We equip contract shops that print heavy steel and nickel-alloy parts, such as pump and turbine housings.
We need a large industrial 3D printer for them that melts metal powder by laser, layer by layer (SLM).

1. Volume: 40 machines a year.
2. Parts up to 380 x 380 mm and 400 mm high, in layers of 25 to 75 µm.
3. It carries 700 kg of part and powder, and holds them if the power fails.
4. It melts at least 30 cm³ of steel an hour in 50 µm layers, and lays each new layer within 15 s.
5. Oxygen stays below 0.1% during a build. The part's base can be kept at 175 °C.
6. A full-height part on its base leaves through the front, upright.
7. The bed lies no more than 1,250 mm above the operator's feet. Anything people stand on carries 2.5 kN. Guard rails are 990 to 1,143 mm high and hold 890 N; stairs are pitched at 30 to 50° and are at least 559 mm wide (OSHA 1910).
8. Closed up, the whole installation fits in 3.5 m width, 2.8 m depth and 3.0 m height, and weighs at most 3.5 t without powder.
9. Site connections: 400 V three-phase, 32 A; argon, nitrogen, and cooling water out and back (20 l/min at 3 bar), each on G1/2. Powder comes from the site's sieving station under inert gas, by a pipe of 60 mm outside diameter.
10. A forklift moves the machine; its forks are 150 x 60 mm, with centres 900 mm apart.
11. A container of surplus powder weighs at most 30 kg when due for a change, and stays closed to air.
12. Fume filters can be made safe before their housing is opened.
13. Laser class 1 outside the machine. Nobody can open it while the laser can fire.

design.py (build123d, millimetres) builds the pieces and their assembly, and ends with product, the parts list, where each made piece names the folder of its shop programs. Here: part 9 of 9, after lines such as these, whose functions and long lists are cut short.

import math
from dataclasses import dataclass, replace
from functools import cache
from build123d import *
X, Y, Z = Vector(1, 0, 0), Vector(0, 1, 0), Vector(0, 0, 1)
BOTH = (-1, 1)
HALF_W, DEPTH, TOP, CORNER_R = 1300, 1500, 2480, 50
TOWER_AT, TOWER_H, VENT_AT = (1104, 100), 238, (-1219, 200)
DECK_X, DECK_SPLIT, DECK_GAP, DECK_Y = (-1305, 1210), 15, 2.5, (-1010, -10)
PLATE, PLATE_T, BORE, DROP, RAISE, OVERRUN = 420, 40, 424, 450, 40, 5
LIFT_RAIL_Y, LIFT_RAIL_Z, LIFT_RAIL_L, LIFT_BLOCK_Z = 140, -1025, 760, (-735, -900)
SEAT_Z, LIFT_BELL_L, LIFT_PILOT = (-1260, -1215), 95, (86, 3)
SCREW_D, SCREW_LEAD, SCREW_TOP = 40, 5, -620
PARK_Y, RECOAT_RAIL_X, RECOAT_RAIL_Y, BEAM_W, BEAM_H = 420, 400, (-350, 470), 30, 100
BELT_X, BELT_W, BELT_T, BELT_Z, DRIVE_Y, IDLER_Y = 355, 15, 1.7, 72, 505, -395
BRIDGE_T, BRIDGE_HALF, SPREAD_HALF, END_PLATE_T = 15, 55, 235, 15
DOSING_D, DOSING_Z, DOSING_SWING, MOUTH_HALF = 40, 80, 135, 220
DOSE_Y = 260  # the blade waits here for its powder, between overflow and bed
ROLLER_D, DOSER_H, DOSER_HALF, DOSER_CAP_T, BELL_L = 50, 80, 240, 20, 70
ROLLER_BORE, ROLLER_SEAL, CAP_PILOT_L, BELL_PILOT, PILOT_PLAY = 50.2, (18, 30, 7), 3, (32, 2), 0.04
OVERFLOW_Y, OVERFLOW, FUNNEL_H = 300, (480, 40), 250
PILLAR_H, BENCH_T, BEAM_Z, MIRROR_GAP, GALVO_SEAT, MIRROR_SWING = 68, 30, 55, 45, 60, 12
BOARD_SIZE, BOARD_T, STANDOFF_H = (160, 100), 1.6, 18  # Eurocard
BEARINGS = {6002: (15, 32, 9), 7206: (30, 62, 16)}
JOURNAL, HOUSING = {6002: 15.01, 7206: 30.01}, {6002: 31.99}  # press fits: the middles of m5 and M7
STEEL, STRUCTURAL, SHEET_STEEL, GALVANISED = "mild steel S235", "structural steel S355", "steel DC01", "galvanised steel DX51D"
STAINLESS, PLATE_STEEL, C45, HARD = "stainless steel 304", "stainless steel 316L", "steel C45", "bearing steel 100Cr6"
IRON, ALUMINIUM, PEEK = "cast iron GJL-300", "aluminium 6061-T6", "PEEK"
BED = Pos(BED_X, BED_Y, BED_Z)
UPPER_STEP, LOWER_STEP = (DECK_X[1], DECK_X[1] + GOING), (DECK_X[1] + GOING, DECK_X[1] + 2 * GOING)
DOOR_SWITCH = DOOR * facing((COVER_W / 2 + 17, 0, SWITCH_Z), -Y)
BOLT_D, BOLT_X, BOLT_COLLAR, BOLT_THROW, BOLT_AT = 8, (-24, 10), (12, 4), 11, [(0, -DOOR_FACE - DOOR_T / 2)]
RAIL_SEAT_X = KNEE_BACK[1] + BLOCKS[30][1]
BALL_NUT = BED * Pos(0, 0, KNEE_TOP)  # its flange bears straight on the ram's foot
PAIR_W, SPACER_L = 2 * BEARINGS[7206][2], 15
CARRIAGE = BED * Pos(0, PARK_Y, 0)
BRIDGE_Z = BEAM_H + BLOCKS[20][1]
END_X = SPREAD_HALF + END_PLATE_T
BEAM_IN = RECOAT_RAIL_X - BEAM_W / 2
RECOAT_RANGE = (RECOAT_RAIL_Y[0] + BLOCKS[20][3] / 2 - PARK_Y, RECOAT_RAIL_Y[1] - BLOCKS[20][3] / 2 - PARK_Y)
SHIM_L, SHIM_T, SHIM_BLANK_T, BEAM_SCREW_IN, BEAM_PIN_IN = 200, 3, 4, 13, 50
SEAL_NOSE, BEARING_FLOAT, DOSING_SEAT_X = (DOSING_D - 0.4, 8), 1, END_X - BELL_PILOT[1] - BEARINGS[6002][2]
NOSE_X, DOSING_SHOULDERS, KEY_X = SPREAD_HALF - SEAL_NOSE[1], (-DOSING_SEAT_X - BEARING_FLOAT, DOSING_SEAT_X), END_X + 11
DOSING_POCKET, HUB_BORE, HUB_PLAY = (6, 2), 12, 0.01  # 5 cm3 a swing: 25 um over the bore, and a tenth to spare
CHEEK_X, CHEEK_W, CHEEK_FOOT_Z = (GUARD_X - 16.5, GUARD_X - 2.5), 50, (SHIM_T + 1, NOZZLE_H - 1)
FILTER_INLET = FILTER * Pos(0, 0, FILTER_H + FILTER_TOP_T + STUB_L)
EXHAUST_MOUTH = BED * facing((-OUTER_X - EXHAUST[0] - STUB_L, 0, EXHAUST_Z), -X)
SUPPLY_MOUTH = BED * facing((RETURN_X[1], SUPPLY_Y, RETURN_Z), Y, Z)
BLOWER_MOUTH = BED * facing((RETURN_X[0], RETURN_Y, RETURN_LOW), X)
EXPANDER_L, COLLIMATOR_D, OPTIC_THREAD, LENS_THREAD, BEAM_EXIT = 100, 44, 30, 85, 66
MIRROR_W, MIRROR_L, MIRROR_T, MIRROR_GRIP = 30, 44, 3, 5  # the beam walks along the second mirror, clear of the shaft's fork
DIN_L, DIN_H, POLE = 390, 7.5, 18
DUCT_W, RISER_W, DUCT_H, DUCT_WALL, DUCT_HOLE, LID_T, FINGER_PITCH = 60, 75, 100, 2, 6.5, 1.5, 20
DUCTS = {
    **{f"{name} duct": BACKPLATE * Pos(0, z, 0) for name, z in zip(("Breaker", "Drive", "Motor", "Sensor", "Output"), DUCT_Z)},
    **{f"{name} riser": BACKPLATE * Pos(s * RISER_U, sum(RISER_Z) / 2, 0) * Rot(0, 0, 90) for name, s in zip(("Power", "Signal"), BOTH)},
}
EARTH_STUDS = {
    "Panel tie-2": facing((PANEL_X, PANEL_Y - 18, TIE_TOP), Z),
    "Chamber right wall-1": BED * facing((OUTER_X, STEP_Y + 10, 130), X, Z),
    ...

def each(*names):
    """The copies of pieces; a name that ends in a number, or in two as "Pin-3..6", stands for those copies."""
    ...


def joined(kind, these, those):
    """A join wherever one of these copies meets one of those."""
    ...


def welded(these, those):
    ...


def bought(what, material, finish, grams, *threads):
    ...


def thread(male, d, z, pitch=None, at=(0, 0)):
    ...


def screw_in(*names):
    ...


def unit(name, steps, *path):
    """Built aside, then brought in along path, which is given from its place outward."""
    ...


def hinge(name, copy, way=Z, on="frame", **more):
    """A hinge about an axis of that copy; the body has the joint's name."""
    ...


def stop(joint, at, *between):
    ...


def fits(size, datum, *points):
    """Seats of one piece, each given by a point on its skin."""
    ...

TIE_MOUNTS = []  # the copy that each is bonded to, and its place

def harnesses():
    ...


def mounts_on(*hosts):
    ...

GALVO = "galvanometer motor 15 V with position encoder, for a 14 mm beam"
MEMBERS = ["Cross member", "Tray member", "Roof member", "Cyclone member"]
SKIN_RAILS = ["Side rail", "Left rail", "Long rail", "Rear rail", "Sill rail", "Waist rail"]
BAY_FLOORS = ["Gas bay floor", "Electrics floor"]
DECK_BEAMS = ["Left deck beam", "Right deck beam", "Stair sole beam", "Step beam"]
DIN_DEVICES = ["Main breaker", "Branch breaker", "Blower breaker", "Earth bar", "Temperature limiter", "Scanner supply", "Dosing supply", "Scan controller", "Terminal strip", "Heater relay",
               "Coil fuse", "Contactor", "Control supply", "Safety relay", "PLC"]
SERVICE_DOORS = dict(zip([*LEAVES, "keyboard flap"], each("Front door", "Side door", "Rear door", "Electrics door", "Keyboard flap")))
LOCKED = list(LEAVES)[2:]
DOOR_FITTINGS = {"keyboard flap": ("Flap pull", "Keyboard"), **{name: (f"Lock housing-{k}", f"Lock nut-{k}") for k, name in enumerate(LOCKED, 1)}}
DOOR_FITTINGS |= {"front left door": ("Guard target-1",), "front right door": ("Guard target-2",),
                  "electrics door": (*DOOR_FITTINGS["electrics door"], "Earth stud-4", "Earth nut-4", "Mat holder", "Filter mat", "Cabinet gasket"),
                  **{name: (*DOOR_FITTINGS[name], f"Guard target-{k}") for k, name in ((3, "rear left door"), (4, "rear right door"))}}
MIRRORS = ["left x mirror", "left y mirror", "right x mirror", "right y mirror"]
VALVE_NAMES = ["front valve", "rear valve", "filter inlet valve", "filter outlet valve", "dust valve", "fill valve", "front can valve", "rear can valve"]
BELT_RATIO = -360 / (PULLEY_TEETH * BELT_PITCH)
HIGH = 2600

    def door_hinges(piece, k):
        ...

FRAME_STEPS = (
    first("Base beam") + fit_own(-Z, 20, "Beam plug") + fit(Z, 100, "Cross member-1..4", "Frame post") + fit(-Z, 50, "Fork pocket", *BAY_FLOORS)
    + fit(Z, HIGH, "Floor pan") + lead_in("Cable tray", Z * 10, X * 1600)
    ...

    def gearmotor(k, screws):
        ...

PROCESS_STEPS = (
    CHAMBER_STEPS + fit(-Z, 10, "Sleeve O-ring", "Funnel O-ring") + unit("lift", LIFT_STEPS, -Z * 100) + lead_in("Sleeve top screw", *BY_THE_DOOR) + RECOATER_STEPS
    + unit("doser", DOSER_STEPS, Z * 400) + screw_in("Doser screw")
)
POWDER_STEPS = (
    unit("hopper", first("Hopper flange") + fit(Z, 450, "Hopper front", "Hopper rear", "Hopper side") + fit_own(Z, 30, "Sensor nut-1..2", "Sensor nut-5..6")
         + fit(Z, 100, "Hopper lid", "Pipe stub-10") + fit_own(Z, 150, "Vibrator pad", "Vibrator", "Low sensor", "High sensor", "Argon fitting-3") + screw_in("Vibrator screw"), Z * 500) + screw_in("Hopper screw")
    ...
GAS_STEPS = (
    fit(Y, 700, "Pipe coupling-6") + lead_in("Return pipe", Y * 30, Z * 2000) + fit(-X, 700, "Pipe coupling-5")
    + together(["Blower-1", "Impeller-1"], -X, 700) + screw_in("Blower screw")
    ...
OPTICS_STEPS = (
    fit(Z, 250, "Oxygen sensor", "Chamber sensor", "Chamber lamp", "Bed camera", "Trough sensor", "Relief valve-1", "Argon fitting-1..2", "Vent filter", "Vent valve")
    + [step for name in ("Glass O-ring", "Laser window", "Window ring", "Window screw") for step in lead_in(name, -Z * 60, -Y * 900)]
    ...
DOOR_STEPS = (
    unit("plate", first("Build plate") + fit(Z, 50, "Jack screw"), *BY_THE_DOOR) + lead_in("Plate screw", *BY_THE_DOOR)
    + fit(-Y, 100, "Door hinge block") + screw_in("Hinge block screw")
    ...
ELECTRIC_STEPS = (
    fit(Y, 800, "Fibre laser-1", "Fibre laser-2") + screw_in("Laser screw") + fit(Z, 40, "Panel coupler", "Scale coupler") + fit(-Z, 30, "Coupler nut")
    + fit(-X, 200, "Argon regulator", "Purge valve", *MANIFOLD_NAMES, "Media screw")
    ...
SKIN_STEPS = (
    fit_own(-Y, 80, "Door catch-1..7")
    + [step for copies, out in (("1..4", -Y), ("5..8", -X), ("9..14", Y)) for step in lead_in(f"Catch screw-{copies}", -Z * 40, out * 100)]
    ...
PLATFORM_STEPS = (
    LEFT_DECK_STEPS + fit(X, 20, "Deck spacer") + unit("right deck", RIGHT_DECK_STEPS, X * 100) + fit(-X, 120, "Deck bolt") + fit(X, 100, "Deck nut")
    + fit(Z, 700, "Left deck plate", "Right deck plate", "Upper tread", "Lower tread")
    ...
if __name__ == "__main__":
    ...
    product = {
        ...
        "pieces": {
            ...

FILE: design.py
            "Laser window": bought("fused silica window 150 x 8, coated for 1070 nm", "quartz glass", "clear", 310),
            "Galvanometer": bought(GALVO, C45, "steel", 380),
            "Galvo shaft": bought(GALVO, C45, "steel", 17),
            "Scan mirror": bought(f"scan mirror {MIRROR_W} x {MIRROR_L} x {MIRROR_T}, coated for 1070 nm", "quartz glass", "chrome", 8),
            "Scan lens": bought("f-theta lens f 550, 1070 nm, M85 x 1", ALUMINIUM, "black anodised aluminium", 1700, thread(True, LENS_THREAD, (0, 8), 1)),
            "Beam expander": bought("variable beam expander 1070 nm", ALUMINIUM, "black anodised aluminium", 380,
                                    thread(True, OPTIC_THREAD, (0, -10), 1), thread(False, OPTIC_THREAD, (EXPANDER_L, EXPANDER_L - 12), 1)),
            "Collimator": bought("fibre collimator f 100, QBH socket with bayonet clamp", ALUMINIUM, "aluminium", 450, thread(True, OPTIC_THREAD, (0, -10), 1)),
            "Fibre laser": bought("fibre laser 500 W 1070 nm, 19 inch 3 U, water cooled, 230 V 1800 W", SHEET_STEEL, "#d8d8d8 paint", 27000),
            "DIN rail": bought(f"DIN rail 35 x 7.5 x {DIN_L}", GALVANISED, "zinc steel", 145),
            "Riser duct": bought(f"slotted wiring duct {RISER_W} x {DUCT_H}", "PVC", "grey plastic", 620),
            "Row duct": bought(f"slotted wiring duct {DUCT_W} x {DUCT_H}", "PVC", "grey plastic", 130),
            "Duct lid": bought(f"lid of wiring duct {DUCT_W}", "PVC", "grey plastic", 48),
            "Riser lid": bought(f"lid of wiring duct {RISER_W}", "PVC", "grey plastic", 200),
            "Tie mount": bought("bonded cable tie mount 28 x 28", "PA6", "black plastic", 2),
            "Comb busbar": bought("insulated comb busbar 3 phases and neutral, 63 A, 19 pins", "copper C110", "grey plastic", 260),
            "Earth bar": bought("earth bar, 16 ways 10 mm2, DIN clip", "brass C360", "#7fa832 plastic", 140),
            "Blower breaker": bought("circuit breaker 400 V 6 A 3 pole, DIN clip", "PA6 V0", "white plastic", 360),
            "Board standoff": bought("hexagon spacer M3 x 18, male and female", "brass C360", "nickel", 4, thread(True, 3, (0, -6)), thread(False, 3, (STANDOFF_H, STANDOFF_H - 10))),
            "Guard switch": bought("coded safety door switch 24 V, M8 socket", "PBT-GF30", "black plastic", 70),
            "Guard target": bought("coded magnet 50 x 18 x 15, self-adhesive", "PBT-GF30", "black plastic", 25),
            "Fibre plug": bought("QBH plug of the laser's delivery fibre", STAINLESS, "stainless steel", 200),
            "Dosing chain": bought("energy chain 12 x 12, R55, with its fixed bracket", "PA6-GF30", "black plastic", 55),
            "Main breaker": bought("circuit breaker 400 V 25 A 4 pole, DIN clip", "PA6 V0", "white plastic", 480),
            "Branch breaker": bought("circuit breaker 230 V 10 A 2 pole, DIN clip", "PA6 V0", "white plastic", 240),
            "Coil fuse": bought("fuse terminal with fuse 5 x 20, 2 A, DIN clip", "PA6 V0", "grey plastic", 20),
            "Contactor": bought("safety contactor 400 V 32 A, coil 24 V, DIN clip", "PA6 V0", "grey plastic", 560),
            "Control supply": bought("power supply 230 V to 24 V 240 W, DIN clip", ALUMINIUM, "aluminium", 1000),
            "Scanner supply": bought("power supply 230 V to 2 x 15 V 240 W, DIN clip", ALUMINIUM, "aluminium", 1000),
            "Dosing supply": bought("power supply 230 V to 48 V 120 W, DIN clip", ALUMINIUM, "aluminium", 600),
            "Scan controller": bought("scan controller 2 x 15 V with two mirror amplifiers and laser port, DIN clip", ALUMINIUM, "aluminium", 900),
            "Safety relay": bought("safety relay 24 V, six two-channel inputs, six outputs, one with a run-down delay, DIN clip", "PA6 V0", "yellow plastic", 420),
            "PLC": bought("PLC 24 V with fieldbus master, Ethernet switch, RS-485, relay output, and digital, 4 to 20 mA and thermocouple inputs, DIN clip", "PC-ABS V0", "grey plastic", 750),
            "Heater relay": bought("solid state relay 230 V 20 A, DIN clip", "PA6 V0", "black plastic", 260),
            "Terminal strip": bought("terminal strip, 15 ways 4 mm2, DIN clip", "PA6 V0", "grey plastic", 160),
            "Servo drive": bought("servo drive 230 V 750 W with safe torque off", "PC-ABS V0", "black plastic", 1400),
            "Dosing amplifier": bought("servo amplifier 48 V 100 W with safe torque off", "PC-ABS V0", "black plastic", 550),
            "Blower inverter": bought("inverter 400 V 1500 W with safe torque off", "PC-ABS V0", "grey plastic", 1700),
        },
        "bodies": {
            "frame": each("Base beam"),
            "piston": each("Build plate", "Plate screw", "Jack screw", "Heater plate", "Plate heater", "Piston insulator", "Piston cooler", "Piston base", "Powder seal", "Gas seal",
                           "Cooler screw", "Stack sleeve", "Disc spring",
                           "Stack screw", "Ram", "Ram top flange", "Ram foot flange", "Ram top screw", "Ram foot screw", "Lift knee", "Lift buffer", "Lift block",
                           "Lift block screw", "Ball nut", "Ball nut screw", "Outer cooler O-ring", "Inner cooler O-ring", "Water fitting-1..2", "Reader arm", "Scale reader",
                           "Reader arm screw", "Reader screw", "Lead O-ring", "Lead gland", "Loop clamp-1", "Loop screw-1..2", *mounts_on("Lift knee")),
            "lift screw": each("Ball screw", "Screw bearing inner ring", "Bearing spacer", "Locknut", "Lift coupling", "Lift motor shaft"),
            "carriage": each("Recoater block", "Belt clamp", "Belt clamp plate", "Belt clamp screw", "Clamp plate screw", "Recoater bridge", "Bridge screw", "Trough flange",
                             "Trough side", "Trough end", "Trough screw", "Dosing housing", "Dosing bearing outer ring", "Recoater end plate", "End plate dowel", "End plate screw", "Hanger screw",
                             "Blade holder", "Recoater blade", "Blade clamp bar", "Blade screw", "Dosing actuator", "Actuator screw", "Dosing seal", "Dosing cover", "Dosing cover screw",
                             "Chain carrier", "Carrier screw", "Dosing chain end-1", "Dosing chain screw-1..2", *mounts_on("Recoater bridge")),
            "dosing shaft": each("Dosing shaft", "Dosing key", "Dosing bearing inner ring", "Dosing actuator hub"),
            "cross shaft": each("Cross shaft", "Shaft bearing inner ring", "Bracket bearing inner ring", "Drive pulley", "Shaft coupling-1", "Gearmotor shaft-1"),
            "impeller": ["Impeller-1"],
            "left idler": ["Idler pulley-1"],
            "right idler": ["Idler pulley-2"],
            "feed roller": each("Feed roller", "Roller bearing inner ring", "Shaft coupling-2", "Gearmotor shaft-2"),
            **{name: [f"Galvo shaft-{k}", f"Scan mirror-{k}"] for k, name in enumerate(MIRRORS, 1)},
            "chamber door": each("Door plate", "Door gasket", "Door cover", "Lever pocket", "Cover screw", "Door hinge leaf", "Hinge leaf screw", "Lever pivot", "Lever stop pin",
                                 "Lever washer", "Switch target", "Target screw"),
            "door lever": each("Door lever", "Lever cam"),
            "door bolt": ["Door bolt-1"],
            **{name: each(leaf, door_hinges("Hinge lug", k), door_hinges("Hinge pin", k), *DOOR_FITTINGS.get(name, ())) for k, (name, leaf) in enumerate(SERVICE_DOORS.items(), 1)},
            **{f"{name} lock": each(f"Lock spindle-{k}", f"Lock cam-{k}", f"Cam screw-{k}") for k, name in enumerate(LOCKED, 1)},
            **{name: [f"Valve disc-{k}"] for k, name in enumerate(VALVE_NAMES, 1)},
        },
        "joins": [
            # MIG welds of frame and platform
            *welded(["Base beam"], ["Frame post", "Cross member", "Long rail", "Fork pocket", "Foot block", "Beam plug", *BAY_FLOORS]),
            *welded(["Beam plug"], ["Foot block"]),
            *welded(["Frame post"], ["Cross member-5..10", *MEMBERS[1:], "Chamber bearer", *SKIN_RAILS, "Hinge arm-1..14"]),
            *welded(MEMBERS, ["Chamber bearer-2", "Panel tie", "Skirt rail", "Foot block-3..6", "Gas shelf", "Blower shelf", "Laser shelf", "Saddle block",
                              "Cable tray", "Plug bracket", "Bulkhead", *BAY_FLOORS]),
            *welded(["Floor pan"], ["Fork pocket", "Cross member-2..3", "Tray member-2"]),
            *welded(["Chamber bearer", "Laser shelf"], ["Chamber pad", "Rack bar"]),
            *welded(DECK_BEAMS, ["Deck end tube", "Deck joining tube", "Deck joist", "Deck upright", "Step upright", "Deck foot plate", "Post spigot-1..5",
                                 "Left infill", "Right infill", "Step infill"]),
            *welded(["Low step beam"], ["Stair sole beam", "Low step nose", "Low step joist", "Post spigot"]),
            *welded(["Deck end tube"], ["End infill", "Riser", "Low step nose"]),
            # TIG and stud welds of the skin
            *welded(["Fascia stud", "Door reveal"], ["Left fascia", "Middle fascia", "Console fascia"]),
            *welded(["Hinge lug", "Mat holder"], SERVICE_DOORS.values()),
            *welded(["Keyboard box"], ["Console panel", "Hinge arm-15..16"]),
            *welded(["Hood", "Side panel", "Door cover"], ["Hood end", "Service box", "Lever pocket"]),
            *welded(["Door lever"], ["Lever cam"]),
            *welded(["Mains trunk"], ["Service box"]),
            *welded(["Backplate", "Cabinet shell", "Cabinet wall"], ["Cabinet shell", "Cabinet wall", "Cabinet roof"]),
            # TIG welds of the railing
            *welded(["Post flat"], ["Post core", "Stair post core", "Post head", "Stair post head"]),
            *welded(["Post core", "Stair post core"], ["Front rod", "Side rod", "Stair rod"]),
            *welded(["Post flat-4"], ["Side rod"]),
            *welded(["Side handrail"], ["Post head-1", "Left handrail"]),
            *welded(["Left handrail", "Right handrail"], ["Post head"]),
            *welded(["Stair handrail"], ["Stair post head", "Right handrail"]),
            # gas-tight TIG welds
            *welded(["Chamber left wall", "Chamber right wall"], ["Chamber floor", "Chamber front wall", "Chamber step wall", "Chamber roof", "Chamber low roof", "Exhaust plenum",
                                                                  "Exhaust plenum end", "Supply plenum", "Supply plenum end", "Supply plenum inlet"]),
            *welded(["Chamber front wall", "Chamber step wall"], ["Chamber floor", "Chamber roof", "Chamber low roof"]),
            *welded(["Exhaust plenum", "Supply plenum"], ["Exhaust plenum end", "Supply plenum end", "Supply plenum inlet"]),
            *welded(["Pipe stub"], ["Exhaust plenum", "Supply plenum inlet", "Funnel chute", "Can top", "Cyclone cone", "Filter top", "Hopper lid"]),
            *welded(["Ram"], ["Ram top flange", "Ram foot flange"]),
            *welded(["Supply baffle", "Vibrator pad"], ["Supply plenum", "Chamber right wall", "Hopper rear"]),
            *welded(["Trough flange", "Trough side"], ["Trough side", "Trough end"]),
            *welded(["Hopper flange", "Hopper lid", "Hopper side"], ["Hopper front", "Hopper rear", "Hopper side"]),
            *welded(["Funnel flange", "Funnel chute"], ["Funnel chute", "Funnel side"]),
            *welded(["Can shell"], ["Can bottom", "Can top"]),
            *welded(["Can nut"], ["Can top"]),
            *welded(["Bow handle"], ["Can top", "Filter cover"]),
            *welded(["Cyclone barrel"], ["Cyclone cone", "Cyclone lid", "Cyclone inlet", "Cyclone bracket"]),
            *welded(["Cyclone lid", "Filter floor"], ["Vortex tube", "Suction pipe"]),
            *welded(["Filter shell"], ["Filter shell", "Filter floor", "Filter top", "Filter seat", "Filter rim", "Filter runner"]),
            *welded(["Filter rim"], ["Filter floor", "Filter top", "Filter seat"]),
            *welded(["Sensor nut-1..4"], ["Hopper side", "Filter shell"]),
            *welded(["Sensor nut-5..6"], ["Hopper front"]),
            *joined("glue", ["Left deck plate", "Right deck plate"], DECK_BEAMS),
            *joined("glue", ["Upper tread", "Lower tread"], ["Step beam", "Low step beam"]),
            *joined("glue", ["Waist strip", "Door gasket", "Keyboard", "Flap pull", "Screen"], ["Waist rail", "Door plate", "Keyboard flap", "Panel computer"]),
            *joined("glue", ["Scan mirror", "Lift scale"], ["Galvo shaft", "Lift column"]),
            *joined("press", ["Hinge pin", "Door hinge pin", "Lever stop pin", "Hood nut"], ["Hinge lug", "Door hinge block", "Door plate", "Middle roof"]),
            *joined("glue", ["Handrail cap", "Handrail joint"], ["Side handrail", "Stair handrail", "Left handrail"]),
            *joined("press", ["Sleeve pin", "Sleeve diamond", "Column dowel", "Scanner pin", "Scanner diamond"], ["Sleeve face wall", "Lift column", "Optical bench"]),
            *joined("press", ["Beam pin", "Beam diamond"], ["Chamber floor"]),
            *joined("press", ["End plate dowel", "Screw seal"], ["Dosing housing", "Bearing cap"]),
            *joined("press", ["Gas seal"], ["Piston base"]),  # stretched over the rebate
            *joined("press", ["Shaft bearing outer ring", "Roller bearing outer ring", "Lip seal", "Roller seal"],
                    ["Left rail beam", "Right rail beam", "Recoater end plate", "Doser cap", "Chamber right wall"]),
            *joined("press", [f"{name} bearing inner ring" for name in ("Screw", "Dosing", "Roller")], ["Ball screw", "Dosing shaft", "Feed roller"]),
            *joined("press", ["Bracket bearing outer ring"], ["Pulley bracket"]),
            *joined("press", ["Bracket pin", "Bracket diamond"], ["Left rail beam", "Right rail beam"]),
            *joined("glue", ["Shaft bearing inner ring", "Bracket bearing inner ring"], ["Cross shaft"]),  # retaining compound
            *joined("glue", ["Sleeve face wall"], ["Sleeve side wall"]),  # anaerobic sealant makes the screwed corners gas-tight
            *joined("clamp", ["Lift coupling", "Shaft coupling", "Drive pulley"], ["Ball screw", "Lift motor shaft", "Cross shaft", "Feed roller", "Gearmotor shaft"]),
            *joined("clamp", ["Pipe coupling", "Valve body"], ["Pipe stub", "Downpipe", "Cyclone inlet", "Vortex tube", "Crossover pipe", "Suction pipe", "Blower", "Fill cap"]),
            *joined("clamp", ["Pipe coupling-5..6"], ["Return pipe"]),
            *joined("clamp", ["DIN rail"], DIN_DEVICES),  # their sprung clips also snap on from the front
            *joined("clamp", ["Comb busbar", "Fibre plug"], ["Main breaker", "Branch breaker", "Blower breaker", "Collimator"]),
            *[[duct, lid, "snap"] for duct, lid in zip(each(*DUCTS), each("Duct lid", "Riser lid"))],
            *[[grommet, f"{sheet}-1", "snap"] for grommet, sheet in zip(each("Grommet"), ["Cabinet roof"] * 2 + ["Cabinet shell"] * 2 + ["Bulkhead"])],
            ["Filter fan-1", "Cabinet roof-1", "snap"],
            ["Cabinet gasket-1", "Electrics door-1", "glue"],
            ["Trunk gasket-1", "Cabinet shell-1", "glue"],
            *[[host, stud, "weld"] for host, stud in zip(EARTH_STUDS, each("Earth stud"))],
            *[[host, mount, "glue"] for (host, _), mount in zip(TIE_MOUNTS, each("Tie mount"))],
            *joined("glue", ["Guard target"], ["Front door", "Rear door"]),
            *joined("glue", ["Seat gasket"], ["Filter seat"]),
            *joined("rests", ["Fine filter", "Coarse filter", "Beam shroud", "Filter mat"], ["Seat gasket", "Chamber roof", "Mat holder"]),
            *joined("rests", ["Filter wedge"], ["Fine filter", "Coarse filter"]),
        ],
        "joints": [
            # The control lets the plate rise above the floor only while the recoater is parked.
            {"name": "build lift", "type": "slide", "on": "frame", "moves": "piston", "at": BALL_NUT.position, "axis": Z, "range": [-DROP - OVERRUN, RAISE]},
            hinge("lift screw", "Ball screw-1"),
            {"name": "recoater", "type": "slide", "on": "frame", "moves": "carriage", "at": (CARRIAGE * Pos(0, 0, BRIDGE_Z)).position, "axis": Y, "range": RECOAT_RANGE},
            hinge("cross shaft", "Cross shaft-1"),
            hinge("left idler", "Idler pulley-1"),
            hinge("right idler", "Idler pulley-2", -Z),
            hinge("dosing shaft", "Dosing shaft-1", X, "carriage", range=[-DOSING_SWING, DOSING_SWING]),
            hinge("feed roller", "Feed roller-1", X),
            hinge("impeller", "Impeller-1"),
            *[hinge(name, f"Scan mirror-{k}", range=[-MIRROR_SWING, MIRROR_SWING]) for k, name in enumerate(MIRRORS, 1)],
            hinge("chamber door", "Door hinge leaf-1", -Z, range=[0, 90], after={"door lever": 90, "door bolt": BOLT_THROW}, holds_by="hand"),
            {"name": "door bolt", "type": "slide", "on": "frame", "moves": "door bolt", "at": (DOOR_SWITCH * Pos(0, *BOLT_AT[0])).position, "axis": X, "range": [0, BOLT_THROW]},
            hinge("door lever", "Door lever-1", on="chamber door", range=[0, 90], holds_by=["Lever washer-1", "Door lever-1"]),
            # Shut, the service doors and the flap are held by their magnets as well
            *[hinge(name, f"Hinge arm-{2 * k}", -Z, range=[0, 90], holds_by="hand", **({"after": {f"{name} lock": 90}} if name in LOCKED else {}))
              for k, name in enumerate(SERVICE_DOORS, 1)],
            *[hinge(f"{name} lock", f"Lock spindle-{k}", on=name, range=[0, 90], holds_by=[f"Lock housing-{k}", f"Lock spindle-{k}"]) for k, name in enumerate(LOCKED, 1)],
            *[hinge(name, f"Valve disc-{k}", Y, range=[-90, 0] if name == "fill valve" else [0, 90], holds_by=[f"Valve body-{k}", f"Valve disc-{k}"]) for k, name in enumerate(VALVE_NAMES, 1)],
        ],
        "stops": [
            stop("build lift", RAISE, "Lift buffer-1", "Lift head-1"),
            stop("build lift", -DROP - OVERRUN, "Lift buffer-3", "Lift column-1"),
            stop("recoater", RECOAT_RANGE[0], "Recoater block-1", "Recoater stop-1"),
            stop("recoater", RECOAT_RANGE[1], "Recoater block-1", "Recoater stop-3"),
            stop("chamber door", 0, "Door gasket-1", "Chamber front wall-1"),
            stop("chamber door", 90, "Door hinge leaf-1", "Door hinge block-1"),
            stop("door lever", 0, "Lever cam-1", "Door keeper-1"),
            stop("door lever", 90, "Lever cam-1", *each("Lever stop pin")),
            *[stop("door bolt", at, "Door bolt-1", "Door switch-1") for at in (0, BOLT_THROW)],
            *[stop(name, at, leaf, other) for k, (name, leaf) in enumerate(SERVICE_DOORS.items(), 1) for at, other in ((0, f"Door catch-{k}"), (90, f"Hinge arm-{2 * k}"))],
        ],
        "couples": [
            {"follows": "lift screw", "drive": "build lift", "ratio": -360 / SCREW_LEAD, "between": ["Ball screw-1", "Ball nut-1"], "unit": True},
            {"follows": "cross shaft", "drive": "recoater", "ratio": BELT_RATIO, "between": ["Drive pulley-1", "Belt clamp plate-1"], "belt": "Timing belt-1"},
            *[{"follows": name, "drive": "cross shaft", "between": [f"Idler pulley-{k}", f"Drive pulley-{k}"], "belt": f"Timing belt-{k}"}
              for k, name in enumerate(("left idler", "right idler"), 1)],
        ],
        "drives": [
            {"joint": "build lift", "by": ["Lift motor-1", "Lift motor shaft-1"], "rated": 24000, "peak": 48000, "speed": 25, "brake": True},
            {"joint": "recoater", "by": ["Gearmotor-1", "Gearmotor shaft-1"], "rated": 600, "peak": 900, "speed": 400, "brake": False},
            {"joint": "dosing shaft", "by": ["Dosing actuator-1", "Dosing actuator hub-1"], "rated": 5, "peak": 15, "speed": 180, "brake": False},
            {"joint": "feed roller", "by": ["Gearmotor-2", "Gearmotor shaft-2"], "rated": 12, "peak": 20, "speed": 180, "brake": False},
            {"joint": "impeller", "by": ["Blower-1", "Impeller-1"], "rated": 2.8, "peak": 4.2, "speed": 30000, "brake": False},
            {"joint": "door bolt", "by": ["Door switch-1", "Door bolt-1"], "rated": 5, "peak": 15, "speed": 100, "brake": False},
            *[{"joint": name, "by": [f"Galvanometer-{k}", f"Galvo shaft-{k}"], "rated": 0.05, "peak": 0.2, "speed": 600, "brake": False} for k, name in enumerate(MIRRORS, 1)],
        ],

        # Supply: 400 V three-phase, 25 A, through the gland, isolator Q0 and main breaker Q1 to the comb busbar.
        # F1 to F3, behind the safety contactors K1 and K2: two lasers (230 V, 7.8 A each) and the plate heater (230 V, 8.7 A, by relay K3).
        # F4: servo drives T1 to T3 of lift (230 V, 4 A), recoater and feed roller (2 A each), and the dosing supply G3 (48 V, 2.5 A) for T4.
        # F5: control supply G1 (24 V, 10 A) for computer, PLC, safety relay K0, drives' logic, lift brake and the interface board.
        # F6: scanner supply G2 (2 x 15 V, 8 A) for the scan controllers A1 and A2. F7: blower inverter T5 (400 V, 3.5 A).
        # The emergency stop and five door switches go to K0, which drops K1 and K2, takes the torque off T1 to T5 and shuts the purge valve.
        # K0 draws the chamber door's bolt at the PLC's request, after its run-down delay. The limiter B1, on a couple of its own, and the flow switch also drop K1 and K2:
        # they lie in the coils' live side, behind F8 (2 A), and the 0 V of G1 is earthed.
        # The trough's sensor, the three can probes and the sieving station's socket go to the PLC.
        # The other sensors, buttons, vent valve, vibrator, lamps, tower and fans hang on the interface board (fuse 5 A), which talks to the PLC.
        "harnesses": [harness.words() for harness in harnesses()],
        "tolerances": {
            "Lift column": fits("H7", (RAIL_SEAT_X, -LIFT_RAIL_Y, LIFT_RAIL_Z), (BEARINGS[7206][1] / 2, 0, SEAT_Z[1] - PAIR_W / 2)),
            **{name: fits("JS7", (0, DRIVE_Y - 100, SHIM_T), (-s * (BEAM_W / 2 - 4), DRIVE_Y + HOUSING[6002] / 2, BELT_Z)) for name, s in zip(("Left rail beam", "Right rail beam"), BOTH)},
            "Pulley bracket": fits("JS7", (BEAM_IN, 0, sum(CHEEK_FOOT_Z) / 2), (CHEEK_X[1] - 4, HOUSING[6002] / 2, BELT_Z)),
            "Recoater end plate": fits("H7", (SPREAD_HALF, 0, BRIDGE_Z - 10), (END_X - 4, BEARINGS[6002][1] / 2, DOSING_Z), (NOSE_X + 4, ROLLER_SEAL[1] / 2, DOSING_Z)),
            "Doser cap": fits("JS7", (33, 0, 0), (HOUSING[6002] / 2, 0, DOSER_CAP_T - 4), (ROLLER_SEAL[1] / 2, 0, 0)),
            "Feed roller": fits("js5", (0, ROLLER_D / 2, 0), *[(s * (DOSER_HALF + DOSER_CAP_T - 4), JOURNAL[6002] / 2, 0) for s in BOTH]),
            "Dosing shaft": fits("js5", (0, 0, -DOSING_D / 2), *[(s * (DOSING_SEAT_X + 5), JOURNAL[6002] / 2, 0) for s in BOTH], (KEY_X, (HUB_BORE - HUB_PLAY) / 2, 0)),
            "together": [["Lift column", "Lift head"], ["Dosing housing", "Recoater end plate"]],  # dowelled once the rails and the shaft are aligned
        },
        "tools": [{"on": "Build plate-1", "at": BED.position, "payload_kg": 800}],
        "carries": [{"on": ["Right deck plate-1"], "newtons": 3000}],
        "order": (
            FRAME_STEPS
            + unit("process unit", PROCESS_STEPS, Z * HIGH) + screw_in("Chamber screw") + gearmotor(1, "Recoater motor screw")
            + GAS_STEPS + POWDER_STEPS + OPTICS_STEPS + DOOR_STEPS + ELECTRIC_STEPS + SKIN_STEPS + unit("platform", PLATFORM_STEPS, -Y * 300)
        ),
        "show": [
            {"move": {"door lever": 90, "door bolt": BOLT_THROW}, "seconds": 0.4},
            {"move": {"chamber door": 90, "front left door": 90, "front right door": 90, "keyboard flap": 90}, "seconds": 1},
            {"move": {"feed roller": 120, "build lift": -5}, "seconds": 0.7},
            {"move": {"recoater": DOSE_Y - PARK_Y}, "seconds": 0.4},
            {"move": {"dosing shaft": DOSING_SWING}, "seconds": 0.8},
            {"move": {"recoater": -PARK_Y - OVERFLOW_Y, "dosing shaft": 0}, "seconds": 1.4},
            {"move": {"impeller": 360, **dict(zip(MIRRORS, (5, 10, 5, 10)))}, "seconds": 0.4},
            {"move": {"impeller": 720, "recoater": -PARK_Y - DOSE_Y, **dict(zip(MIRRORS, (-5, -10, -5, -10)))}, "seconds": 0.4},
            {"move": {"dosing shaft": -DOSING_SWING}, "seconds": 0.8},
            {"move": {"recoater": 0, "dosing shaft": 0}, "seconds": 1.7},
            {"move": {"build lift": -DROP}, "seconds": 1.5},
        ],
        "spec": {
            "grams": 3100000,
            "size": [LOWER_STEP[1] - DECK_X[0] + 55, DEPTH - DECK_Y[0], TOP + TOWER_H],
            "volts": 400,
            "watts": 9000,
            "hot": {"Plate heater-1": 200},
            "mates": [[copy, "G1/2 port"] for copy in each("Bulkhead union")],
            "loads": [{"on": "Left handrail-1", "newtons": 890, "way": -Y}],
            "flows": [
                {"of": "argon", "bar": 0.05, "in": BLOWER_MOUTH.position, "out": SUPPLY_MOUTH.position, "bore": 50},
                {"of": "argon", "bar": 0.05, "in": EXHAUST_MOUTH.position, "out": FILTER_INLET.position, "open": {"filter inlet valve": 0}, "shut": {"filter inlet valve": 90}},
            ],
        },
    }
